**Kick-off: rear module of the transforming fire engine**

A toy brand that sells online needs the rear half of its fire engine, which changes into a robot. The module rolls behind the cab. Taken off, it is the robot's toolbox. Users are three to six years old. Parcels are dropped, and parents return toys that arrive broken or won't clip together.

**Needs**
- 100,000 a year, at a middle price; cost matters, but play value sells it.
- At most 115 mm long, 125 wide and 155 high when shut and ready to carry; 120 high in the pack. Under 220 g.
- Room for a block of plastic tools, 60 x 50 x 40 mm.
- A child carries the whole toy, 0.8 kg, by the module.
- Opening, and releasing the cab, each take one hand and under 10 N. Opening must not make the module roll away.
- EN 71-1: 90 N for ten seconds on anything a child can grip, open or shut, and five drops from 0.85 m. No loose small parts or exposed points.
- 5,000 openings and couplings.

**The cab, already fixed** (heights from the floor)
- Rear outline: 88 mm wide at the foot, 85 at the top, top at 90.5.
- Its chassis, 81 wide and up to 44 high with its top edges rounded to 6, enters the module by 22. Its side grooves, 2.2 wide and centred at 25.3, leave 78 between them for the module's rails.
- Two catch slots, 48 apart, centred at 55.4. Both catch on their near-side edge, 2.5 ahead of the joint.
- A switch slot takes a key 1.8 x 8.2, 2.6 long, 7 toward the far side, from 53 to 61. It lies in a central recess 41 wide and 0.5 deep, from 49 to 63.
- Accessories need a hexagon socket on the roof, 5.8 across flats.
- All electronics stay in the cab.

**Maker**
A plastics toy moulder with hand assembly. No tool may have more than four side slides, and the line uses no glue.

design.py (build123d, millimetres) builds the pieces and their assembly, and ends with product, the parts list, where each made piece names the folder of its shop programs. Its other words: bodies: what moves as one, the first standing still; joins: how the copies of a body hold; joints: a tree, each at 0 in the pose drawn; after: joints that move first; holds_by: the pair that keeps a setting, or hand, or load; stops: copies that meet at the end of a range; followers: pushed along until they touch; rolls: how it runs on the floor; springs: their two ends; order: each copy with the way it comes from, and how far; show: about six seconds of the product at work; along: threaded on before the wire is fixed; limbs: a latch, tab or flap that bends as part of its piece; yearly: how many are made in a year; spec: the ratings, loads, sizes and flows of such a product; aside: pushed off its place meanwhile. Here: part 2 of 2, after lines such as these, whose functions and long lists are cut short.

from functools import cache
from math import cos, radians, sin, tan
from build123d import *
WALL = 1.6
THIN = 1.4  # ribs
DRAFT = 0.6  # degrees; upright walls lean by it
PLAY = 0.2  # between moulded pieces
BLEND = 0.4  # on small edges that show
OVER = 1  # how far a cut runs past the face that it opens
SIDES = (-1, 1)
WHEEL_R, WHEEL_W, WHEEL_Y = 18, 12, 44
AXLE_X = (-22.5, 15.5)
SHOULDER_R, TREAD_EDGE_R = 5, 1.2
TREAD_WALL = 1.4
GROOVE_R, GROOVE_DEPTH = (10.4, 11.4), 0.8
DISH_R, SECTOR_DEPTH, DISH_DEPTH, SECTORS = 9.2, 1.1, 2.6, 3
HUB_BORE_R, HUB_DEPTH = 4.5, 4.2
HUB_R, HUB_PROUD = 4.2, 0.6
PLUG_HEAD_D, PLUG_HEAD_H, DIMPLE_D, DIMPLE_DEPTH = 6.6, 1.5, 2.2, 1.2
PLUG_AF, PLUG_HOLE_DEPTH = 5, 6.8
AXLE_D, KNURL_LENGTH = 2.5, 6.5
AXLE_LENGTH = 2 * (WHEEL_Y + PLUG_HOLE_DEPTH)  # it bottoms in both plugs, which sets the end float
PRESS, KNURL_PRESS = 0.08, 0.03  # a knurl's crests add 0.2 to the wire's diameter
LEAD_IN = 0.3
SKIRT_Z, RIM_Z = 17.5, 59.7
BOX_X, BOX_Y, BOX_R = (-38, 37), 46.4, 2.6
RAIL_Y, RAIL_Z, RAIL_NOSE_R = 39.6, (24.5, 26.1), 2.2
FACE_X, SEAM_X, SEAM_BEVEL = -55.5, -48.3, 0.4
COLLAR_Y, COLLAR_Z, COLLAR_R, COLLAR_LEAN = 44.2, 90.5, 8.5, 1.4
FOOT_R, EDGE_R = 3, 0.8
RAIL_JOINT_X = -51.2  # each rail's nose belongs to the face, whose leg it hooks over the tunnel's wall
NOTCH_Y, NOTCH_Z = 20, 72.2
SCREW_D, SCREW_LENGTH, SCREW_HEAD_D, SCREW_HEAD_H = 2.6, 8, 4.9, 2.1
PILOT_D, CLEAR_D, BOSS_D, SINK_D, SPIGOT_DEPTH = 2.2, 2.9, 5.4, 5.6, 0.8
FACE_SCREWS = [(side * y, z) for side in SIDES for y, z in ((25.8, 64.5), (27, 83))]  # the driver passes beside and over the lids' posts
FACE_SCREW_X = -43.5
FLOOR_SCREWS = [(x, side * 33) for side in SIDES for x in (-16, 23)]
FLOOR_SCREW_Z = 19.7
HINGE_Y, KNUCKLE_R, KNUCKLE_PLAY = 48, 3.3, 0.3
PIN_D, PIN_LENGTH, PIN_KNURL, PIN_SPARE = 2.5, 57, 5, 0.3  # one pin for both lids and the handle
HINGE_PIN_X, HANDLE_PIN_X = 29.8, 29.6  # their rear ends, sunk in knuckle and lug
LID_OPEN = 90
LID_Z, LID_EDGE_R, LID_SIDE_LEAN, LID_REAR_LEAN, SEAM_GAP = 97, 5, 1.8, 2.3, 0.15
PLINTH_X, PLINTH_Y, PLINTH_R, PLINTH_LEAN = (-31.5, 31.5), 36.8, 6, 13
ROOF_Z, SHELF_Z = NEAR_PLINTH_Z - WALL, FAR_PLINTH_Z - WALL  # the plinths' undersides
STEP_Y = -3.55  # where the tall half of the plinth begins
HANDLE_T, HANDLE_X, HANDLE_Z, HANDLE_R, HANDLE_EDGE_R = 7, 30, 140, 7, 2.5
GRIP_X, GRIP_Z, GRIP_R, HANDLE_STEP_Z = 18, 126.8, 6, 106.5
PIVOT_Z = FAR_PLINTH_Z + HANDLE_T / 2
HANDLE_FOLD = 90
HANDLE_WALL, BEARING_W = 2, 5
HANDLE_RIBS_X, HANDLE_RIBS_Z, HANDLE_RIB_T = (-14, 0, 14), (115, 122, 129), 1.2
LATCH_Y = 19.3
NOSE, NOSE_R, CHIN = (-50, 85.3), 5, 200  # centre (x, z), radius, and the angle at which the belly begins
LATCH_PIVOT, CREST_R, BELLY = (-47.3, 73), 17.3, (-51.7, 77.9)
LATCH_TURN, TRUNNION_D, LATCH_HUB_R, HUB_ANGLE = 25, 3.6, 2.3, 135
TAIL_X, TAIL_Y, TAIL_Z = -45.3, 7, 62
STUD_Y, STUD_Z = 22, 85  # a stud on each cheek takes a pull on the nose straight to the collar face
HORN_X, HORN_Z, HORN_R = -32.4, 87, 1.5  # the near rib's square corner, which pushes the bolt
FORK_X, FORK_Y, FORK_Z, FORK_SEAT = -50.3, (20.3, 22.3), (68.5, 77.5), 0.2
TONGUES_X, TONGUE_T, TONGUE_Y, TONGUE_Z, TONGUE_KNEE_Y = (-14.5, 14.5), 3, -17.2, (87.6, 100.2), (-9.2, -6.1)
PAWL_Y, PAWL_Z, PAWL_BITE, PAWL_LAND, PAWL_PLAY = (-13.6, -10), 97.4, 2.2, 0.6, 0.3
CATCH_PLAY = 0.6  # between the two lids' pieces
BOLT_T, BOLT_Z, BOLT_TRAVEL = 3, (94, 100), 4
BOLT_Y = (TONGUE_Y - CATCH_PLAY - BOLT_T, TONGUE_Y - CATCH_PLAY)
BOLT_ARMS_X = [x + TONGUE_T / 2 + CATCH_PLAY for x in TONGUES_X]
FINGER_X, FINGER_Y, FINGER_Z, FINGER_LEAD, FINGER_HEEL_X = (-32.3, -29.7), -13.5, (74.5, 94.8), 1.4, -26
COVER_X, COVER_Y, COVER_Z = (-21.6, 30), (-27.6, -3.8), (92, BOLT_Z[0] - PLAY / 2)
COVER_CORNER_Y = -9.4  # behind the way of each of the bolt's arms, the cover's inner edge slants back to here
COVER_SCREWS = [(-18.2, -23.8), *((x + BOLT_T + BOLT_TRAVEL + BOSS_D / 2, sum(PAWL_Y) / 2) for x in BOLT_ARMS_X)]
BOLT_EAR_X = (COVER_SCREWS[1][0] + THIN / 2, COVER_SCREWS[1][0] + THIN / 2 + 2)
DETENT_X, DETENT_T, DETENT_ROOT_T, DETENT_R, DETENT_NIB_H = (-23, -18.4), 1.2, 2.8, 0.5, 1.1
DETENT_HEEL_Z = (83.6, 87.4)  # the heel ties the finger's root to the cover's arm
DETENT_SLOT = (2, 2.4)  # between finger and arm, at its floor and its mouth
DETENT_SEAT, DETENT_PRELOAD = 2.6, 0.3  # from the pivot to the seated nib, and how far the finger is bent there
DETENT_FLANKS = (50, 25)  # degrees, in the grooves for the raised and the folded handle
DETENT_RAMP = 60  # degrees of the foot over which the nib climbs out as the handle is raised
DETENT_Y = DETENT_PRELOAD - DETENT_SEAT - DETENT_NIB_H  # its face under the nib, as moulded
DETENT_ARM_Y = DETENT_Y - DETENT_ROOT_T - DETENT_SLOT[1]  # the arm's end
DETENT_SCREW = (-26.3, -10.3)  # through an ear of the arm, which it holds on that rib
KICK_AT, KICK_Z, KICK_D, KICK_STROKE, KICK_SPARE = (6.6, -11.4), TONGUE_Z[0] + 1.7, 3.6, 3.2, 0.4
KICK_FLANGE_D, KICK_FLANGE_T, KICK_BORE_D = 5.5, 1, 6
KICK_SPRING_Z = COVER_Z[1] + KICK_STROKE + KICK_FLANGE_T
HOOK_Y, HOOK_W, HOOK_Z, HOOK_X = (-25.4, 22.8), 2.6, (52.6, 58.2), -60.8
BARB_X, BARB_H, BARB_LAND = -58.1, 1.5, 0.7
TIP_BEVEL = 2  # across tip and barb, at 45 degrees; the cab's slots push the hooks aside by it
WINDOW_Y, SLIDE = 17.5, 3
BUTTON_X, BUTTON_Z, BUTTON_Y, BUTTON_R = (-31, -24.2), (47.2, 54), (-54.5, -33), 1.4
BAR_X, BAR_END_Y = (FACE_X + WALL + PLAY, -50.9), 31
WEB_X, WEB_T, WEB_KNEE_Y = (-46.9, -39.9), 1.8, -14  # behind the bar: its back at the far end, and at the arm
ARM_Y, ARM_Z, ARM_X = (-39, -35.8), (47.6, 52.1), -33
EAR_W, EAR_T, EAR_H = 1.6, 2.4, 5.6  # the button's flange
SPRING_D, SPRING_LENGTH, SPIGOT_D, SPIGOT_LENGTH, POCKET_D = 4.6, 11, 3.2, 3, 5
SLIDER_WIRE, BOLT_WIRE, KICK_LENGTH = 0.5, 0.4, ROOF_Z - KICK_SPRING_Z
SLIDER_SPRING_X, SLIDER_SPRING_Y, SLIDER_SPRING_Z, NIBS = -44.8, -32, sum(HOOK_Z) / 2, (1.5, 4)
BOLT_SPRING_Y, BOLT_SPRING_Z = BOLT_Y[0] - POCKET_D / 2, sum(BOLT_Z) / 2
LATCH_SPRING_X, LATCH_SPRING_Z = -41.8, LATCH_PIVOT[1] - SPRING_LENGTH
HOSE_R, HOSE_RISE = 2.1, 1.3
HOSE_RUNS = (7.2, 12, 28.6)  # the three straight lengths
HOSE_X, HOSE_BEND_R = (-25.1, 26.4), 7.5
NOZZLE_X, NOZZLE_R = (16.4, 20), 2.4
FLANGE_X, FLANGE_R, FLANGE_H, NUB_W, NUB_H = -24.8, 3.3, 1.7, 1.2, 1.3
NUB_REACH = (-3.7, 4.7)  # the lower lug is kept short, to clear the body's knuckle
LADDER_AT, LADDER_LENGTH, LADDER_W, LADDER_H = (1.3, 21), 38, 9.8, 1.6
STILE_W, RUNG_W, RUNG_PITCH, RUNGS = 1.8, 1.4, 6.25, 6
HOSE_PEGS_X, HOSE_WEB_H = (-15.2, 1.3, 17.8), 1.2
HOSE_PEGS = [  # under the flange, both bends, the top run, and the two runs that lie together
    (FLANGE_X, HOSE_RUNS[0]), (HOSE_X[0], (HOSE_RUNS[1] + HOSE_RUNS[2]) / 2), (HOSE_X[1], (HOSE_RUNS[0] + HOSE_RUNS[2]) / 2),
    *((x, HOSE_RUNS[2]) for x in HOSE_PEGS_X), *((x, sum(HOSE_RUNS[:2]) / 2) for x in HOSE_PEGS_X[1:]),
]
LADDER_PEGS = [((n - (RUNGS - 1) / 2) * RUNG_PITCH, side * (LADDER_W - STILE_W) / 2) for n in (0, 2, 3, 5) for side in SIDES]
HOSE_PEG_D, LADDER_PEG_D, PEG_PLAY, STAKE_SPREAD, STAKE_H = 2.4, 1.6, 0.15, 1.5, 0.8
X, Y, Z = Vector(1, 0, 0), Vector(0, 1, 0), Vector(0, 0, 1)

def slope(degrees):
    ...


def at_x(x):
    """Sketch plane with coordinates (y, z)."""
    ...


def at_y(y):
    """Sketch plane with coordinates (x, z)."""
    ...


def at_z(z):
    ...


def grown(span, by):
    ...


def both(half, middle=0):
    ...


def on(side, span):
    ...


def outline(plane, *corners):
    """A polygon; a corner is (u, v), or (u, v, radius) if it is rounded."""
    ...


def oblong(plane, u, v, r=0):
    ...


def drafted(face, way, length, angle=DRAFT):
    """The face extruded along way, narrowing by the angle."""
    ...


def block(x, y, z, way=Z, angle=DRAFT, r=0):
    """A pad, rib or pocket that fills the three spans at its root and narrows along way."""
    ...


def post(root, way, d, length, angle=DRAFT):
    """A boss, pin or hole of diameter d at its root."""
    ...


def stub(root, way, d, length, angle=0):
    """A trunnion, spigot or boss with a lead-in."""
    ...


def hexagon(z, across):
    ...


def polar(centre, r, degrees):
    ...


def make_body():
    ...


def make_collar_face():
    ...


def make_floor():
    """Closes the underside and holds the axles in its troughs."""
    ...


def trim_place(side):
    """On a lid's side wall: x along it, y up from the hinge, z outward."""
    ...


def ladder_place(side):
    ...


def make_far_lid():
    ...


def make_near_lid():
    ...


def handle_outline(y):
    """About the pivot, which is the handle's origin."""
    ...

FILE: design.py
def foot_bore(side, length=HANDLE_T):
    return post((side * GRIP_X, 0, 0), X * side, PIN_D + PLAY, length, 0)


def detent_groove(folded, length=HANDLE_T):
    """Across the front foot: a vee toward -y for the raised handle, and one toward -z for the folded one.

    Raising the handle drags the nib toward the finger's root, so that side of the second vee is a long ramp.
    """
    flank, half = DETENT_FLANKS[folded], 2 * WALL
    root = DETENT_SEAT + DETENT_R - DETENT_R / cos(radians(flank))
    mouth = root + half * slope(flank)
    with BuildSketch(Plane((OVER - GRIP_X, 0, 0), x_dir=-Z if folded else -Y, z_dir=X)) as groove:
        with BuildLine():
            if folded:
                ramp = [polar((0, 0), root + part * (HANDLE_T / 2 - root), -part * DETENT_RAMP) for part in (0, 0.5, 1)]
                ThreePointArc(*ramp)
                Polyline(ramp[-1], (mouth, -half), (mouth, half), ramp[0])
            else:
                Polyline((root, 0), (mouth, -half), (mouth, half), close=True)
        make_face()
        fillet(groove.vertices().sort_by_distance((root, 0, 0))[0], BLEND)
    return drafted(groove.sketch.face(), -X, length, 0)


@cache
def make_handle():
    half, top, grip, step = HANDLE_T / 2, HANDLE_Z - PIVOT_Z, GRIP_Z - PIVOT_Z, HANDLE_STEP_Z - PIVOT_Z
    with BuildPart() as handle:
        for side in SIDES:
            add(drafted(handle_outline(0), Y * side, half))
        for end, outer_r in ((0, HANDLE_EDGE_R), (-1, EDGE_R)):
            edges = handle.faces().sort_by(Axis.Y)[end].edges()
            fillet([e for e in edges if e.center().Z > step + OVER and (abs(e.center().X) > GRIP_X + 2 * WALL or e.center().Z > grip + WALL)], outer_r)
        for end in (0, -1):
            edges = handle.faces().sort_by(Axis.Y)[end].edges()
            fillet([e for e in edges if abs(e.center().X) < GRIP_X + OVER and 0 < e.center().Z < grip + OVER], EDGE_R - PLAY)

        # The feet are round about the pin
        with BuildPart(mode=Mode.SUBTRACT):
            add(block(both(HANDLE_X), both(HANDLE_T), (-HANDLE_T, 0), angle=0))
            extrude(outline(at_x(0), (-half, half), (-half, PLAY - half, half - PLAY), (half, PLAY - half, half - PLAY), (half, half)), HANDLE_X, both=True, mode=Mode.SUBTRACT)
        add([*map(foot_bore, SIDES), detent_groove(folded=False), detent_groove(folded=True)], mode=Mode.SUBTRACT)
        fillet(handle.edges(Select.NEW).filter_by(Axis.X, tolerance=OVER).filter_by(lambda e: Vector(0, e.center().Y, e.center().Z).length > DETENT_SEAT + BLEND), LEAD_IN)

        # Cored back with ribs
        inner, outer = GRIP_X + HANDLE_WALL, HANDLE_X - HANDLE_WALL
        leg = [(inner, grip + HANDLE_WALL, GRIP_R + HANDLE_WALL), (inner, step + WALL, EDGE_R),
               (outer, step + WALL, EDGE_R), (outer, top - HANDLE_WALL, HANDLE_R - HANDLE_WALL)]
        add(drafted(outline(at_y(half), *leg, *((-x, *rest) for x, *rest in reversed(leg))), -Y, HANDLE_T - HANDLE_WALL), mode=Mode.SUBTRACT)
        depth = HANDLE_WALL - half - PLAY, half - OVER
        add([block(both(HANDLE_RIB_T / 2, x), depth, (grip + OVER, top - OVER), Y) for x in HANDLE_RIBS_X])
        add([block(on(side, (GRIP_X + OVER, HANDLE_X - OVER)), depth, both(HANDLE_RIB_T / 2, z - PIVOT_Z), Y) for side in SIDES for z in HANDLE_RIBS_Z])
    return handle.part


def latch_nose():
    """All that lies ahead of the pivot: lip, nose, belly and hub, with two hollows that open to the rear."""
    (x, z), crest, lip = LATCH_PIVOT, polar(LATCH_PIVOT, CREST_R, 90), NOSE[1] + NOSE_R - WALL
    hub, throat = [polar(LATCH_PIVOT, LATCH_HUB_R, angle) for angle in (HUB_ANGLE, 180, 270)], (x, z + WALL + OVER)
    with BuildSketch(at_y(0)) as hollow:
        with BuildLine():
            Polyline(throat, (x, lip), (NOSE[0], lip))
            ThreePointArc(*(polar(NOSE, NOSE_R - WALL, angle) for angle in (90, 150, CHIN)))
            ThreePointArc(polar(NOSE, NOSE_R - WALL, CHIN), polar(BELLY, WALL, 35), throat)
        make_face()
    with BuildPart() as nose:
        with BuildSketch(at_y(0)):
            with BuildLine():
                Polyline(hub[2], crest, polar(NOSE, NOSE_R, 90))
                ThreePointArc(*(polar(NOSE, NOSE_R, angle) for angle in (90, 150, CHIN)))
                ThreePointArc(polar(NOSE, NOSE_R, CHIN), BELLY, hub[0])
                ThreePointArc(*hub)
            make_face()
        extrude(amount=NOTCH_Y, both=True)
        add(block((FACE_X, x), both(LATCH_Y), (TAIL_Z, LID_Z), -X), mode=Mode.INTERSECT)
        fillet([e for end in (0, -1) for e in nose.faces().sort_by(Axis.Y)[end].edges() if e.center().X < x - PLAY], BLEND)
        with BuildPart(mode=Mode.SUBTRACT):
            add([block((FACE_X, x), on(side, (WALL / 2, LATCH_Y - WALL)), (TAIL_Z, LID_Z), -X) for side in SIDES])
            extrude(hollow.sketch.face(), LATCH_Y, both=True, mode=Mode.INTERSECT)
    return nose.part


def latch_rib(y):
    """A quarter circle about the pivot, cut short under the lid."""
    with BuildPart() as rib:
        add(post((LATCH_PIVOT[0], -NOTCH_Y, LATCH_PIVOT[1]), Y, 2 * CREST_R, 2 * NOTCH_Y, 0))
        add(block((LATCH_PIVOT[0], HORN_X), both(WALL / 2, y), (LATCH_PIVOT[1] + OVER, LID_Z), X), mode=Mode.INTERSECT)
        fillet(rib.edges().filter_by(GeomType.LINE, reverse=True).filter_by(lambda e: e.length > CREST_R / 2), BLEND)
    return rib.part


@cache
def make_latch():
    (x, z), cheek = LATCH_PIVOT, LATCH_Y - WALL / 2
    with BuildPart() as latch:
        add([latch_nose(), *(latch_rib(y) for y in (-cheek, 0, cheek))])

        # Floor, the back of the hub, and the tail that stops it at rest
        add(block((x, HORN_X), both(LATCH_Y), (z, z + WALL + PLAY), X))
        add(block((x, TAIL_X), both(LATCH_Y), (z - LATCH_HUB_R, z + WALL + OVER), X))
        add(block((x, TAIL_X), both(TAIL_Y), (TAIL_Z, z), X, 0))

        # The near rib ends square, as a horn
        with BuildPart():
            extrude(outline(at_y(0), (x, z + OVER), (HORN_X, z + OVER), (HORN_X, HORN_Z, HORN_R), (x, HORN_Z + PLAY)), NOTCH_Y, -Y)
            add(block((x, HORN_X), both(WALL / 2, -cheek), (TAIL_Z, LID_Z), X), mode=Mode.INTERSECT)

        # Trunnions and studs
        for side in SIDES:
            add(stub((x, side * (LATCH_Y - OVER), z), Y * side, TRUNNION_D, FORK_Y[1] + LEAD_IN - LATCH_Y + OVER))
            add(stub((x, side * (LATCH_Y - OVER), STUD_Z), Y * side, TRUNNION_D, STUD_Y - LATCH_Y + OVER))
    return latch.part


@cache
def make_lid_bolt():
    """A bar with two pawls. The latch pushes back the finger that hangs from its front end."""
    (low, high), (outer, inner), middle, (foot, shoulder) = BOLT_Z, BOLT_Y, BOLT_SPRING_Z, FINGER_Z
    tip, side_y = STEP_Y - WALL - PLAY * 3 / 2, BOLT_SPRING_Y - POCKET_D / 2
    front, back = BOLT_EAR_X
    arms = [corner for x in BOLT_ARMS_X for corner in ((x, inner), (x, tip, BLEND), (x + BOLT_T, tip, BLEND), (x + BOLT_T, inner, OVER))]
    ear = [(back, outer), (back, side_y, BLEND), (front, side_y, BLEND), (front, outer)]
    plan = outline(at_z(middle), (FINGER_X[1], outer), (FINGER_X[1], inner), *arms[:-1], (BOLT_ARMS_X[1] + BOLT_T, outer, OVER), *ear)
    with BuildPart() as bolt:
        for way in (Z, -Z):
            add(drafted(plan, way, high - middle))
        split(bisect_by=Plane((FINGER_X[1], 0, shoulder), z_dir=(1, 0, -slope(PLINTH_LEAN))))

        # Pawls; their undersides are ramps, by which the tongues push them back as the lid shuts
        for x in BOLT_ARMS_X:
            nose = x - CATCH_PLAY - PAWL_BITE
            extrude(outline(at_y(PAWL_Y[0]), (x + OVER, low), (x, low), (nose, PAWL_Z - PAWL_LAND), (nose, PAWL_Z, PLAY), (x + OVER, PAWL_Z)), PAWL_Y[1] - PAWL_Y[0], Y)

        # Finger, with a lead-in for the horn and a gusset
        with BuildPart() as finger:
            add(block(FINGER_X, (outer, FINGER_Y), FINGER_Z, -Z))
            chamfer(finger.faces().sort_by(Axis.Z)[0].edges().sort_by(Axis.X)[0], FINGER_LEAD)
        with BuildPart():
            extrude(outline(at_y(outer), (FINGER_X[1] - OVER, foot), (FINGER_HEEL_X, low), (FINGER_HEEL_X, shoulder), (FINGER_X[1] - OVER, shoulder)), BOLT_T, Y)
            add(block((HORN_X, 0), BOLT_Y, FINGER_Z, -Z), mode=Mode.INTERSECT)
        add(stub((back - PLAY, BOLT_SPRING_Y, middle), X, SPIGOT_D, SPIGOT_LENGTH + PLAY))
    return bolt.part


def detent_slot():
    """Behind the finger, seen from the side."""
    floor, back = DETENT_HEEL_Z[1], DETENT_Y - DETENT_ROOT_T
    return outline(at_x(0), (DETENT_Y - DETENT_T, PIVOT_Z + DETENT_R), (back, floor, EDGE_R), (back - DETENT_SLOT[0], floor, EDGE_R),
                   (DETENT_ARM_Y, COVER_Z[1]), (DETENT_ARM_Y - OVER, PIVOT_Z + DETENT_R))


def detent_finger():
    """A tapered leaf with a round nib. It rises from a heel that hangs under the arm's end."""
    sole, plate, (low, high), lean = DETENT_HEEL_Z[0], COVER_Z[1], both(DETENT_R, PIVOT_Z), PLAY
    nib_y, back = DETENT_Y + DETENT_NIB_H - DETENT_R, DETENT_ARM_Y - WALL
    side_view = outline(at_x(0), (nib_y, high), (nib_y, low), (DETENT_Y, low), (DETENT_Y - lean, sole, DETENT_ROOT_T), (back + lean, sole),
                        (back, plate), (DETENT_ARM_Y, plate), (DETENT_ARM_Y, high))
    with BuildPart() as finger:
        extrude(side_view, BOX_X[1], both=True)
        extrude(detent_slot(), BOX_X[1], both=True, mode=Mode.SUBTRACT)
        add(post((-BOX_X[1], nib_y, PIVOT_Z), X, 2 * DETENT_R, BOX_X[1], 0))
        with BuildPart(mode=Mode.INTERSECT):
            add([block(DETENT_X, both(BOX_Y), (plate, ROOF_Z)), block(DETENT_X, both(BOX_Y), (sole - OVER, plate), -Z)])
    return finger.part


@cache
def make_bolt_cover():
    """Holds bolt, springs and plunger under the near plinth, and leaves the tongues their way. A ribbed arm carries the detent."""
    (front, rear), (outer, inner), (low, top), mouth = COVER_X, COVER_Y, COVER_Z, BOLT_Y[1] + PLAY
    first, (left, right) = BOLT_ARMS_X[0] + PLAY, both(TONGUE_T / 2 + CATCH_PLAY + PLAY, TONGUES_X[1])
    way = BOLT_T + BOLT_TRAVEL - PLAY
    (tip, neck), (near, far) = (both(SINK_D / 2, v) for v in DETENT_SCREW)
    ear = [(neck - OVER, DETENT_ARM_Y), (neck - 2 * OVER, far, OVER), (tip, far, 2 * OVER), (tip, near, 2 * OVER), (DETENT_X[0], near, OVER)]
    arm = [(DETENT_X[1], mouth, BLEND), (DETENT_X[1], DETENT_ARM_Y), *ear, (DETENT_X[0], mouth + 2 * OVER)]
    plan = [(front, mouth), (front, outer, BOSS_D / 2), (left + OVER, outer, BOSS_D), (rear, BOLT_Y[0], BOSS_D), (rear, COVER_CORNER_Y, OVER),
            (right + way, inner, OVER), (right, inner, OVER), (right, mouth, BLEND), (left, mouth, BLEND), (left, COVER_CORNER_Y, OVER),
            (first + way, inner, OVER), (first, inner, OVER), (first, mouth, BLEND), *arm]
    with BuildPart() as cover:
        add(drafted(outline(at_z(top), *plan), -Z, top - low))
        # The arm's rib deepens toward the heel, and leaves the driver room at the front screw
        with BuildPart():
            add(block(both(THIN / 2, sum(DETENT_X) / 2), (BOLT_Y[0], DETENT_ARM_Y), (DETENT_HEEL_Z[0], low), -Z))
            start, end = Vector(0, BOLT_Y[0], low - OVER / 2), Vector(0, DETENT_ARM_Y - WALL + PLAY, DETENT_HEEL_Z[0])
            split(bisect_by=Plane(start, z_dir=X.cross(end - start)))
        add(detent_finger())
        add([post((x, y, top), -Z, BOSS_D + PLAY / 2, SPIGOT_DEPTH - PLAY, 0) for x, y in COVER_SCREWS], mode=Mode.SUBTRACT)
        add([post((x, y, low), Z, CLEAR_D, top - low, 0) for x, y in (*COVER_SCREWS, DETENT_SCREW)], mode=Mode.SUBTRACT)
        add(post((*KICK_AT, low), Z, KICK_D + PAWL_PLAY, top - low, 0), mode=Mode.SUBTRACT)
    return cover.part


@cache
def make_kick_plunger():
    """About z, with its round nose at the origin. The spigot guides the spring and ends the stroke."""
    r, flange, spigot, lean = KICK_D / 2, KICK_FLANGE_D / 2, SPIGOT_D / 2, PLAY / 2
    seat, top = KICK_SPRING_Z - KICK_Z, ROOF_Z - KICK_SPARE - KICK_Z
    section = outline(Plane.XZ, (0, 0), (r - lean, 0, r - 2 * lean), (r, seat - KICK_FLANGE_T), (flange, seat - KICK_FLANGE_T), (flange, seat, LEAD_IN),
                      (spigot, seat), (spigot - lean, top, BLEND), (0, top))
    with BuildPart() as plunger:
        revolve(section, Axis.Z)
    return plunger.part


@cache
def make_hook_slider():
    (front, back), middle, (near, far) = BAR_X, SLIDER_SPRING_Z, ARM_Y
    hooks = []
    for y in reversed(HOOK_Y):
        hooks += [(front, y + HOOK_W), (HOOK_X, y + HOOK_W, EDGE_R - PLAY), (HOOK_X, y - BARB_H + TIP_BEVEL, EDGE_R - PLAY),
                  (BARB_X - BARB_LAND, y - BARB_H, EDGE_R - PLAY), (BARB_X, y - BARB_H), (BARB_X, y), (front, y)]
    plan = outline(at_z(middle), (back, BAR_END_Y), (front, BAR_END_Y, BLEND), *hooks, (front, near, OVER), (ARM_X, near), (ARM_X, far), (back, far, OVER))
    with BuildPart() as slider:
        for way in (Z, -Z):
            add(drafted(plan, way, HOOK_Z[1] - middle))
        fillet([e for end in (0, -1) for e in slider.faces().sort_by(Axis.Z)[end].edges() if e.center().X < front - OVER], LEAD_IN)

        # A web keeps the bar straight under the button's offset push. Its window carries the spring on two nibs
        start, end = SLIDER_SPRING_Y, SLIDER_SPRING_Y + SPRING_LENGTH + PLAY
        with BuildPart():
            with BuildSketch(at_z(middle)):
                Polygon((back - OVER, far - OVER), (WEB_X[1], far - OVER), (WEB_X[1], WEB_KNEE_Y), (WEB_X[0], BAR_END_Y - OVER), (back - OVER, BAR_END_Y - OVER), align=None)
                with Locations((SLIDER_SPRING_X, (start + end) / 2)):
                    Rectangle(POCKET_D, end - start, mode=Mode.SUBTRACT)
                for y, length in zip((start, end), NIBS):
                    with Locations((SLIDER_SPRING_X, y)):
                        RectangleRounded(SPIGOT_D - 2 * PLAY, 2 * length, OVER)
            extrude(amount=WEB_T / 2, both=True)

        # Tongue for the button, with a lead-in
        with BuildPart() as tongue:
            add(block((WEB_X[0], BUTTON_X[1]), grown(ARM_Y, -PLAY / 4), (ARM_Z[0], HOOK_Z[0]), -Z))
            add(block((ARM_X, BUTTON_X[1] + OVER), grown(ARM_Y, OVER), (ARM_Z[1], HOOK_Z[1]), angle=0), mode=Mode.SUBTRACT)
            chamfer(tongue.faces().sort_by(Axis.X)[-1].edges().sort_by(Axis.Z)[1:], EDGE_R)
    return slider.part


def button_notch():
    """With play all round the slider's tongue."""
    return block(grown(BUTTON_X, OVER), grown(ARM_Y, PLAY), (BUTTON_Z[0], ARM_Z[1] + LEAD_IN))


@cache
def make_button():
    with BuildPart() as button:
        extrude(oblong(at_y(BUTTON_Y[0]), BUTTON_X, BUTTON_Z, BUTTON_R), BUTTON_Y[1] - BUTTON_Y[0], Y)
        fillet(button.faces().filter_by(Axis.Y).edges(), BUTTON_R - 2 * PLAY)
        # Ears behind the wall take a pull on the button; it is cored from below, and notched for the slider's tongue
        seat = WALL + 2 * PLAY - BOX_Y
        extrude(oblong(at_y(seat), grown(BUTTON_X, EAR_W), both(EAR_H / 2, sum(BUTTON_Z) / 2), BLEND), EAR_T, Y)
        add(block(grown(BUTTON_X, -WALL), (BUTTON_Y[0] + WALL, ARM_Y[0] - WALL), (BUTTON_Z[0], BUTTON_Z[1] - WALL)), mode=Mode.SUBTRACT)
        add(button_notch(), mode=Mode.SUBTRACT)
    return button.part


def pegs(places, d, staked):
    """Pegs through the lid's wall: with their heads, or as moulded, with the same volume."""
    tip = d - 2 * (WALL + OVER) * slope(DRAFT)
    spare = STAKE_H * (STAKE_SPREAD * d / tip)**2
    shanks = [post((x, y, 0), -Z, d, WALL + (0 if staked else spare)) for x, y in places]
    return shanks + [post((x, y, -WALL), -Z, d * STAKE_SPREAD, STAKE_H, 0) for x, y in places if staked]


def hose_section(plane, r):
    with BuildSketch(plane) as section:
        with BuildLine():
            Polyline((-r, HOSE_RISE), (-r, 0), (r, 0), (r, HOSE_RISE))
            ThreePointArc((r, HOSE_RISE), (0, HOSE_RISE + r), (-r, HOSE_RISE))
        make_face()
    return section.sketch.face()


@cache
def make_near_hose(staked=True):
    low, middle, top = HOSE_RUNS
    turn_x = HOSE_X[0] + (top - middle) / 2
    with BuildPart() as hose:
        with BuildLine() as path:
            FilletPolyline((FLANGE_X, low), (HOSE_X[1], low), (HOSE_X[1], top), (turn_x, top), radius=HOSE_BEND_R)
            ThreePointArc((turn_x, top), (HOSE_X[0], (top + middle) / 2), (turn_x, middle))
            Line((turn_x, middle), (NOZZLE_X[0], middle))
        sweep(hose_section(Plane((FLANGE_X, low, 0), x_dir=Y, z_dir=X), HOSE_R), path.wire())

        # Nozzle
        with BuildPart() as nozzle:
            extrude(hose_section(Plane((NOZZLE_X[0], middle, 0), x_dir=Y, z_dir=X), NOZZLE_R), NOZZLE_X[1] - NOZZLE_X[0])
            fillet([e for e in nozzle.faces().sort_by(Axis.X)[-1].edges() if e.center().Z > 0], BLEND)

        # A web ties the nozzle's run to the one under it
        add(block((turn_x + OVER, NOZZLE_X[1] - BLEND), (low, middle), (0, HOSE_WEB_H)))

        # Coupling flange with its two lugs, and the hose's bend into it
        with BuildPart() as flange:
            add(post((FLANGE_X, low, 0), Z, 2 * FLANGE_R, FLANGE_H))
            fillet(flange.faces().sort_by(Axis.Z)[-1].edges(), BLEND / 2)
        add(block(both(NUB_W / 2, FLANGE_X), [low + reach for reach in NUB_REACH], (0, NUB_H), r=BLEND))
        with BuildPart():
            with Locations((FLANGE_X, low, HOSE_RISE)):
                Sphere(HOSE_R, rotation=(0, 90, 0))
            split(bisect_by=at_z(FLANGE_H - PLAY))
        add(pegs(HOSE_PEGS, HOSE_PEG_D, staked))
    return hose.part


def make_far_hose(staked=True):
    with BuildPart() as hose:
        add(make_near_hose(staked))
        mirror(about=Plane.YZ, mode=Mode.REPLACE)
    return hose.part


@cache
def make_ladder(staked=True):
    with BuildPart() as ladder:
        with BuildSketch():
            with GridLocations(0, LADDER_W - STILE_W, 1, 2):
                RectangleRounded(LADDER_LENGTH, STILE_W, BLEND)
            with GridLocations(RUNG_PITCH, 0, RUNGS, 1):
                Rectangle(RUNG_W, LADDER_W - STILE_W)
        extrude(amount=LADDER_H)
        fillet(ladder.faces().sort_by(Axis.Z)[-1].edges(), LEAD_IN)
        add(pegs(LADDER_PEGS, LADDER_PEG_D, staked))
    return ladder.part


@cache
def make_wheel():
    """About z, with the outer face at the top."""
    face, lean = WHEEL_W, WHEEL_W * slope(DRAFT)
    dish, seat, inside = face - DISH_DEPTH, face - HUB_DEPTH, WHEEL_R - TREAD_WALL
    section = outline(
        Plane.XZ, (inside, 0, PLAY / 2), (WHEEL_R, 0, TREAD_EDGE_R), (WHEEL_R - lean, face, SHOULDER_R), (GROOVE_R[1], face, LEAD_IN), (GROOVE_R[1], face - GROOVE_DEPTH),
        (GROOVE_R[0], face - GROOVE_DEPTH), (GROOVE_R[0], face - PLAY, LEAD_IN), (DISH_R, face - PLAY, LEAD_IN), (DISH_R - PLAY / 2, face - SECTOR_DEPTH),
        (HUB_BORE_R, face - SECTOR_DEPTH, LEAD_IN), (HUB_BORE_R - PLAY / 2, seat), (0, seat), (0, -HUB_PROUD),
        (HUB_R - PLAY, -HUB_PROUD), (HUB_R, seat - WALL), (HUB_BORE_R + THIN, seat - WALL), (HUB_BORE_R + THIN + PLAY, dish - WALL + PLAY), (GROOVE_R[0], dish - WALL + PLAY),
        (GROOVE_R[1] + OVER, face - TREAD_WALL), (inside - lean, face - TREAD_WALL, SHOULDER_R - TREAD_WALL))
    with BuildPart() as wheel:
        revolve(section, Axis.Z)
        add(drafted(hexagon(seat, PLUG_AF - PRESS), -Z, seat + HUB_PROUD), mode=Mode.SUBTRACT)
        with BuildSketch(at_z(dish)):
            with PolarLocations(0, SECTORS, start_angle=180 / SECTORS):
                Polygon((0, 0), (2 * DISH_R, 0), polar((0, 0), 2 * DISH_R, 180 / SECTORS), align=None)
            Circle(DISH_R - PLAY, mode=Mode.INTERSECT)
            Circle(OVER, mode=Mode.SUBTRACT)
        extrude(amount=DISH_DEPTH, mode=Mode.SUBTRACT)
    return wheel.part


@cache
def make_hub_plug():
    """In the wheel's coordinates. Its head holds the wheel on; its hexagon shank keys the wheel."""
    seat, hole = WHEEL_W - HUB_DEPTH, (AXLE_D - KNURL_PRESS) / 2
    top, dimple = seat + PLUG_HEAD_H, seat + PLUG_HEAD_H - DIMPLE_DEPTH
    with BuildPart() as plug:
        add(drafted(hexagon(seat, PLUG_AF), -Z, seat))
        chamfer(plug.faces().sort_by(Axis.Z)[0].edges(), LEAD_IN)
        revolve(outline(Plane.XZ, (0, seat), (PLUG_HEAD_D / 2, seat), (PLUG_HEAD_D / 2, top, LEAD_IN), (DIMPLE_D / 2, top), (DIMPLE_D / 2 - PLAY, dimple), (0, dimple)), Axis.Z)
        revolve(outline(Plane.XZ, (0, 0), (hole + LEAD_IN, 0), (hole, LEAD_IN), (hole, PLUG_HOLE_DEPTH), (0, PLUG_HOLE_DEPTH)), Axis.Z, mode=Mode.SUBTRACT)
    return plug.part


def wire_pin(d, length):
    with BuildPart() as pin:
        Cylinder(d / 2, length, align=(Align.CENTER, Align.CENTER, Align.MIN))
        chamfer(pin.edges().filter_by(GeomType.CIRCLE), LEAD_IN)
    return pin.part


def make_axle():
    # Both ends have a knurl, which bites in the plug; drawn smooth
    return wire_pin(AXLE_D, AXLE_LENGTH)


def make_hinge_pin():
    # The rear end, at z = 0, has a knurl, which bites in the rear knuckle or lug; drawn smooth
    return wire_pin(PIN_D, PIN_LENGTH)


def coil_spring(wire, length=SPRING_LENGTH):
    # The coil at its fitted length, drawn as the tube that it fills
    with BuildPart() as spring:
        with BuildSketch():
            Circle(SPRING_D / 2)
            Circle(SPRING_D / 2 - wire, mode=Mode.SUBTRACT)
        extrude(amount=length)
    return spring.part


def make_slider_spring():
    return coil_spring(SLIDER_WIRE)


def make_bolt_spring():
    return coil_spring(BOLT_WIRE)


def make_kick_spring():
    return coil_spring(BOLT_WIRE, KICK_LENGTH)


def make_screw():
    """Pan head thread-forming screw with a cross recess. The thread is drawn as its outer diameter."""
    r, head = SCREW_D / 2, SCREW_HEAD_D / 2
    with BuildPart() as screw:
        revolve(outline(Plane.XZ, (0, -SCREW_LENGTH), (PLAY, -SCREW_LENGTH), (r, 2 - SCREW_LENGTH), (r, 0), (head, 0), (head, SCREW_HEAD_H, OVER), (0, SCREW_HEAD_H)), Axis.Z)
        with BuildSketch(at_z(SCREW_HEAD_H)):
            Rectangle(SCREW_D, 3 * PLAY)
            Rectangle(3 * PLAY, SCREW_D)
        extrude(amount=-OVER, mode=Mode.SUBTRACT)
    return screw.part


def along(origin, way):
    return Plane(origin, z_dir=way).location


def wheel_place(x, side):
    return Plane((x, side * WHEEL_Y, WHEEL_R), x_dir=(-side, 0, 0), z_dir=Y * side).location


if __name__ == "__main__":
    wheel, plug, axle, pin = make_wheel(), make_hub_plug(), make_axle(), make_hinge_pin()
    ladder, spring, screw = make_ladder(), make_bolt_spring(), make_screw()
    pin_ends = [*((HINGE_PIN_X, side * HINGE_Y, RIM_Z) for side in SIDES), (HANDLE_PIN_X, 0, PIVOT_Z)]
    assembly = Compound(children=[
        Location() * make_body(),  # Body-1
        Location() * make_collar_face(),  # Collar face-1
        Location() * make_floor(),  # Floor-1
        Location() * make_near_lid(),  # Near lid-1
        Location() * make_far_lid(),  # Far lid-1
        Location((0, 0, PIVOT_Z)) * make_handle(),  # Handle-1
        Location() * make_latch(),  # Latch-1
        Location() * make_hook_slider(),  # Hook slider-1
        Location() * make_button(),  # Button-1
        trim_place(-1) * make_near_hose(),  # Near hose-1
        trim_place(1) * make_far_hose(),  # Far hose-1
        *[ladder_place(side) * ladder for side in SIDES],  # Ladder
        *[wheel_place(x, side) * wheel for x in AXLE_X for side in SIDES],  # Wheel
        *[wheel_place(x, side) * plug for x in AXLE_X for side in SIDES],  # Hub plug
        *[along((x, -AXLE_LENGTH / 2, WHEEL_R), Y) * axle for x in AXLE_X],  # Axle
        *[along(end, -X) * pin for end in pin_ends],  # Hinge pin
        Location() * make_lid_bolt(),  # Lid bolt-1
        Location() * make_bolt_cover(),  # Bolt cover-1
        Location((*KICK_AT, KICK_Z)) * make_kick_plunger(),  # Kick plunger-1
        along((SLIDER_SPRING_X, SLIDER_SPRING_Y, SLIDER_SPRING_Z), Y) * make_slider_spring(),  # Slider spring-1
        along((BOLT_EAR_X[1], BOLT_SPRING_Y, BOLT_SPRING_Z), X) * spring,  # Bolt spring-1
        Location((LATCH_SPRING_X, 0, LATCH_SPRING_Z)) * spring,  # Bolt spring-2
        Location((*KICK_AT, KICK_SPRING_Z)) * make_kick_spring(),  # Kick spring-1
        *[along((FACE_SCREW_X, y, z), X) * screw for y, z in FACE_SCREWS],  # Screw
        *[along((x, y, FLOOR_SCREW_Z), -Z) * screw for x, y in FLOOR_SCREWS],  # Screw
        *[along((x, y, COVER_Z[0]), -Z) * screw for x, y in (*COVER_SCREWS, DETENT_SCREW)],  # Screw
    ])

PULL_TEST = 90  # newtons
AJAR = 4.5  # degrees to which the plunger throws the near lid

DETENT_BEND = 5  # degrees of room for the detent's finger; the handle bends it by 1.1 to 1.3 in the grooves and 4.7 between them
RED, BRIGHT_RED, WHITE = "#e0101f plastic", "#ea1c10 plastic", "#eef0f4 plastic"
MOULDED = {
    "Body": RED, "Collar face": RED, "Floor": RED, "Near lid": RED, "Far lid": RED, "Handle": RED, "Bolt cover": RED, "Hub plug": RED, "Button": BRIGHT_RED,
    "Latch": "#1440f0 plastic", "Near hose": WHITE, "Far hose": WHITE, "Ladder": WHITE, "Wheel": "#141616 plastic",
}


def made(name, material, finish):
    return {"folder": name.lower().replace(" ", "_"), "material": material, "finish": finish}


def copies(name, *numbers):
    return [f"{name}-{n}" for n in numbers]


product = {
    "name": "Rear module and toolbox of a transforming toy fire engine",
    "yearly": 100000,
    "pieces": {
        **{name: made(name, "ABS", finish) for name, finish in MOULDED.items()},
        "Hook slider": made("Hook slider", "acetal (POM)", BRIGHT_RED),
        **{name: made(name, "acetal (POM)", RED) for name in ("Lid bolt", "Kick plunger")},
        **{name: made(name, "steel C45", "nickel") for name in ("Axle", "Hinge pin")},
        **{name: made(name, "stainless steel 304", "stainless steel") for name in ("Slider spring", "Bolt spring", "Kick spring")},
        "Screw": {"bought": "TAPPING 2.6x8"},
    },
    "bodies": {
        "body": ["Body-1"],
        "front wheels": ["Axle-1", *copies("Wheel", 1, 2), *copies("Hub plug", 1, 2)],
        "rear wheels": ["Axle-2", *copies("Wheel", 3, 4), *copies("Hub plug", 3, 4)],
        "near lid": ["Near lid-1", "Near hose-1", "Ladder-1", "Hinge pin-3", "Bolt cover-1", "Bolt spring-1", "Kick spring-1", *copies("Screw", 9, 10, 11, 12)],
        "far lid": ["Far lid-1", "Far hose-1", "Ladder-2"],
        "handle": ["Handle-1"],
        "latch": ["Latch-1"],
        "bolt": ["Lid bolt-1"],
        "plunger": ["Kick plunger-1"],
        "slider": ["Hook slider-1", "Button-1"],
    },
    "joins": [
        # The plug's hexagon and head hold the wheel; the press only takes up their play
        *[[f"Wheel-{n}", f"Hub plug-{n}", "press"] for n in (1, 2, 3, 4)],
        *[[f"Hub plug-{n}", f"Axle-{(n + 1) // 2}", "press"] for n in (1, 2, 3, 4)],
        *[[pin, "Body-1", "press"] for pin in copies("Hinge pin", 1, 2)],
        ["Hinge pin-3", "Near lid-1", "press"],
        ["Near hose-1", "Near lid-1", "stake"], ["Ladder-1", "Near lid-1", "stake"],
        ["Far hose-1", "Far lid-1", "stake"], ["Ladder-2", "Far lid-1", "stake"],
    ],
    "joints": [
        {"name": "front axle", "type": "hinge", "on": "body", "moves": "front wheels", "at": [AXLE_X[0], 0, WHEEL_R], "axis": [0, 1, 0]},
        {"name": "rear axle", "type": "hinge", "on": "body", "moves": "rear wheels", "at": [AXLE_X[1], 0, WHEEL_R], "axis": [0, 1, 0]},
        # A thumb squeezes the latch back, against the fingers behind the plinth or the handle
        {"name": "latch", "type": "hinge", "on": "body", "moves": "latch", "at": [LATCH_PIVOT[0], 0, LATCH_PIVOT[1]], "axis": [0, 1, 0], "range": [0, LATCH_TURN]},
        # The near lid needs the latch only to spring ajar, and the far one needs the near one only part open
        {"name": "near lid", "type": "hinge", "on": "body", "moves": "near lid", "at": [0, -HINGE_Y, RIM_Z], "axis": [1, 0, 0], "range": [0, LID_OPEN],
         "after": {"latch": LATCH_TURN}, "holds_by": "hand"},
        {"name": "far lid", "type": "hinge", "on": "body", "moves": "far lid", "at": [0, HINGE_Y, RIM_Z], "axis": [-1, 0, 0], "range": [0, LID_OPEN],
         "after": {"near lid": LID_OPEN}, "holds_by": "hand"},
        {"name": "bolt", "type": "slide", "on": "near lid", "moves": "bolt", "at": [BOLT_EAR_X[1], BOLT_SPRING_Y, BOLT_SPRING_Z], "axis": [1, 0, 0], "range": [0, BOLT_TRAVEL]},
        {"name": "kick", "type": "slide", "on": "near lid", "moves": "plunger", "at": [*KICK_AT, KICK_SPRING_Z], "axis": [0, 0, -1], "range": [-KICK_SPARE, KICK_STROKE]},
        {"name": "handle", "type": "hinge", "on": "near lid", "moves": "handle", "at": [0, 0, PIVOT_Z], "axis": [-1, 0, 0], "range": [0, HANDLE_FOLD],
         "holds_by": ["Handle-1", "Bolt cover-1"]},
        {"name": "hooks", "type": "slide", "on": "body", "moves": "slider", "at": [SLIDER_SPRING_X, 0, SLIDER_SPRING_Z], "axis": [0, 1, 0], "range": [0, SLIDE]},
    ],
    "stops": [
        *[{"joint": "latch", "at": at, "between": ["Latch-1", "Body-1"]} for at in (0, LATCH_TURN)],
        *[{"joint": f"{side} lid", "at": at, "between": [f"{side.title()} lid-1", "Body-1"]} for side in ("near", "far") for at in (0, LID_OPEN)],
        {"joint": "handle", "at": 0, "between": ["Handle-1", "Near lid-1"]},
        {"joint": "handle", "at": HANDLE_FOLD, "between": ["Handle-1", "Far lid-1"]},
        {"joint": "hooks", "at": 0, "between": ["Hook slider-1", "Collar face-1"]},
        {"joint": "hooks", "at": SLIDE, "between": ["Hook slider-1", "Body-1"]},
    ],
    "limbs": [{"name": "detent", "of": "Bolt cover-1", "box": [[DETENT_X[0] - OVER, DETENT_Y - DETENT_ROOT_T - OVER, DETENT_HEEL_Z[1] + EDGE_R], [DETENT_X[1] + OVER, 0, ROOF_Z]],
               "at": [sum(DETENT_X) / 2, DETENT_Y - DETENT_ROOT_T / 2, DETENT_HEEL_Z[1] + EDGE_R], "axis": [1, 0, 0], "range": [0, DETENT_BEND]}],
    "followers": [
        {"joint": "detent", "between": ["detent", "Handle-1"], "toward": -1},
        {"joint": "bolt", "between": ["Lid bolt-1", "Latch-1", "Far lid-1"], "toward": -1},
        {"joint": "kick", "between": ["Kick plunger-1", "Far lid-1"], "toward": 1},
    ],
    "springs": [
        {"copy": "Slider spring-1", "from": ["slider", [SLIDER_SPRING_X, SLIDER_SPRING_Y, SLIDER_SPRING_Z]],
         "to": ["body", [SLIDER_SPRING_X, SLIDER_SPRING_Y + SPRING_LENGTH, SLIDER_SPRING_Z]]},
        {"copy": "Bolt spring-1", "from": ["bolt", [BOLT_EAR_X[1], BOLT_SPRING_Y, BOLT_SPRING_Z]], "to": ["near lid", [BOLT_EAR_X[1] + SPRING_LENGTH, BOLT_SPRING_Y, BOLT_SPRING_Z]]},
        {"copy": "Bolt spring-2", "from": ["body", [LATCH_SPRING_X, 0, LATCH_SPRING_Z]], "to": ["latch", [LATCH_SPRING_X, 0, LATCH_PIVOT[1]]]},
        {"copy": "Kick spring-1", "from": ["plunger", [*KICK_AT, KICK_SPRING_Z]], "to": ["near lid", [*KICK_AT, ROOF_Z]]},
    ],
    "rolls": {"along": [-1, 0, 0], "wheels": [["front axle", "Wheel-1"], ["rear axle", "Wheel-3"]]},
    "order": [
        {"put": ["Body-1"]},
        {"put": ["Button-1"], "path": [[0, 24, 0], [0, 0, 50]]},
        {"group": "sprung slider", "steps": [{"put": ["Hook slider-1"]}, {"put": ["Slider spring-1"], "from": [0, 0, 1], "travel": 10}]},
        {"put": ["@sprung slider"], "from": [-1, 0, 0], "travel": 40},
        {"put": ["Bolt spring-2"], "from": [0, 0, 1], "travel": 35},
        {"put": ["Latch-1"], "path": [[0, 0, -FORK_SEAT], [-5.5, 0, 0], [0, 0, 35]]},
        # The face's window pushes the hooks aside by their lead-in, and their barbs then hold it on for the screws
        {"put": ["Collar face-1"], "from": [-1, 0, 0], "travel": 25, "aside": {name: [0, BARB_H + PLAY, 0] for name in ("Hook slider-1", "Button-1")}},
        {"put": copies("Screw", 1, 2, 3, 4), "from": [1, 0, 0], "travel": 20},
        {"put": copies("Axle", 1, 2), "from": [0, 0, -1], "travel": 15},
        {"put": ["Floor-1"], "from": [0, 0, -1], "travel": 15},
        {"put": copies("Screw", 5, 6, 7, 8), "from": [0, 0, -1], "travel": 15},
        # Each plug is pressed home in its wheel first, so that the axle's length alone sets the end float
        *[step for n, side in enumerate(2 * SIDES, 1) for step in (
            {"group": f"wheel {n}", "steps": [{"put": [f"Wheel-{n}"]}, {"put": [f"Hub plug-{n}"], "from": [0, side, 0], "travel": 20}]},
            {"put": [f"@wheel {n}"], "from": [0, side, 0], "travel": 20},
        )],
        {"group": "far side", "steps": [
            {"put": ["Far lid-1"]},
            *[{"put": [trim], "from": [0, 1, 0], "travel": 15} for trim in ("Far hose-1", "Ladder-2")],
        ]},
        # The lids are clicked together upside down, and go on as one
        {"group": "lids", "steps": [
            {"put": ["Near lid-1"]},
            *[{"put": [trim], "from": [0, -1, 0], "travel": 15} for trim in ("Near hose-1", "Ladder-1")],
            *[{"put": [piece], "from": [0, 0, -1], "travel": 60} for piece in ("Lid bolt-1", "Bolt spring-1", "Kick spring-1", "Kick plunger-1", "Bolt cover-1")],
            {"put": copies("Screw", 9, 10, 11, 12), "from": [0, 0, -1], "travel": 60},
            {"put": ["Handle-1"], "from": [0, 1, 0], "travel": 15},
            {"put": ["Hinge pin-3"], "from": [1, 0, 0], "travel": 70},
            {"put": ["@far side"], "from": [0, 0, -1], "travel": 60, "aside": {"Lid bolt-1": [PAWL_BITE + PLAY, 0, 0]}},
        ]},
        {"put": ["@lids"], "from": [0, 0, 1], "travel": 60},
        {"put": copies("Hinge pin", 1, 2), "from": [1, 0, 0], "travel": 75},
    ],
    "show": [
        {"move": {"roll": 80}, "seconds": 1.2},
        {"move": {"hooks": SLIDE}, "seconds": 0.4},
        {"move": {"hooks": 0, "latch": LATCH_TURN}, "seconds": 0.5},
        {"move": {"near lid": AJAR}, "seconds": 0.2},
        {"move": {"latch": 0}, "seconds": 0.3},
        {"move": {"near lid": LID_OPEN}, "seconds": 0.7},
        {"move": {"far lid": LID_OPEN}, "seconds": 0.7},
        {"move": {"far lid": 0}, "seconds": 0.6},
        {"move": {"near lid": 0}, "seconds": 0.6},
        {"move": {"handle": HANDLE_FOLD}, "seconds": 0.5},
        {"move": {"handle": 0}, "seconds": 0.6},
    ],
    "spec": {
        "size": [102, 112, 140],
        "grams": 160,
        "loads": [  # the pull test of toys, which lasts ten seconds
            {"on": "Handle-1", "newtons": PULL_TEST, "way": [0, 0, 1], "at": [0, 0, GRIP_Z]},
            {"on": "Collar face-1", "newtons": PULL_TEST, "way": [0, -1, 0], "at": [RAIL_JOINT_X, COLLAR_Y, RAIL_Z[0]]},
            *[{"joint": f"{side} lid", "newtons": PULL_TEST} for side in ("near", "far")],
            # Hose and ladder have a peg at every end and bend, and give no grip
            *[{"on": copy, "newtons": PULL_TEST, "way": [0, -1, 0]} for copy in ("Wheel-1", "Near hose-1", "Ladder-1")],
        ],
        "work": [{"drive": "latch", "by": "finger", "out": "bolt", "travel": 3}, {"drive": "hooks", "by": "finger", "out": "hooks", "travel": SLIDE}],
    },
}
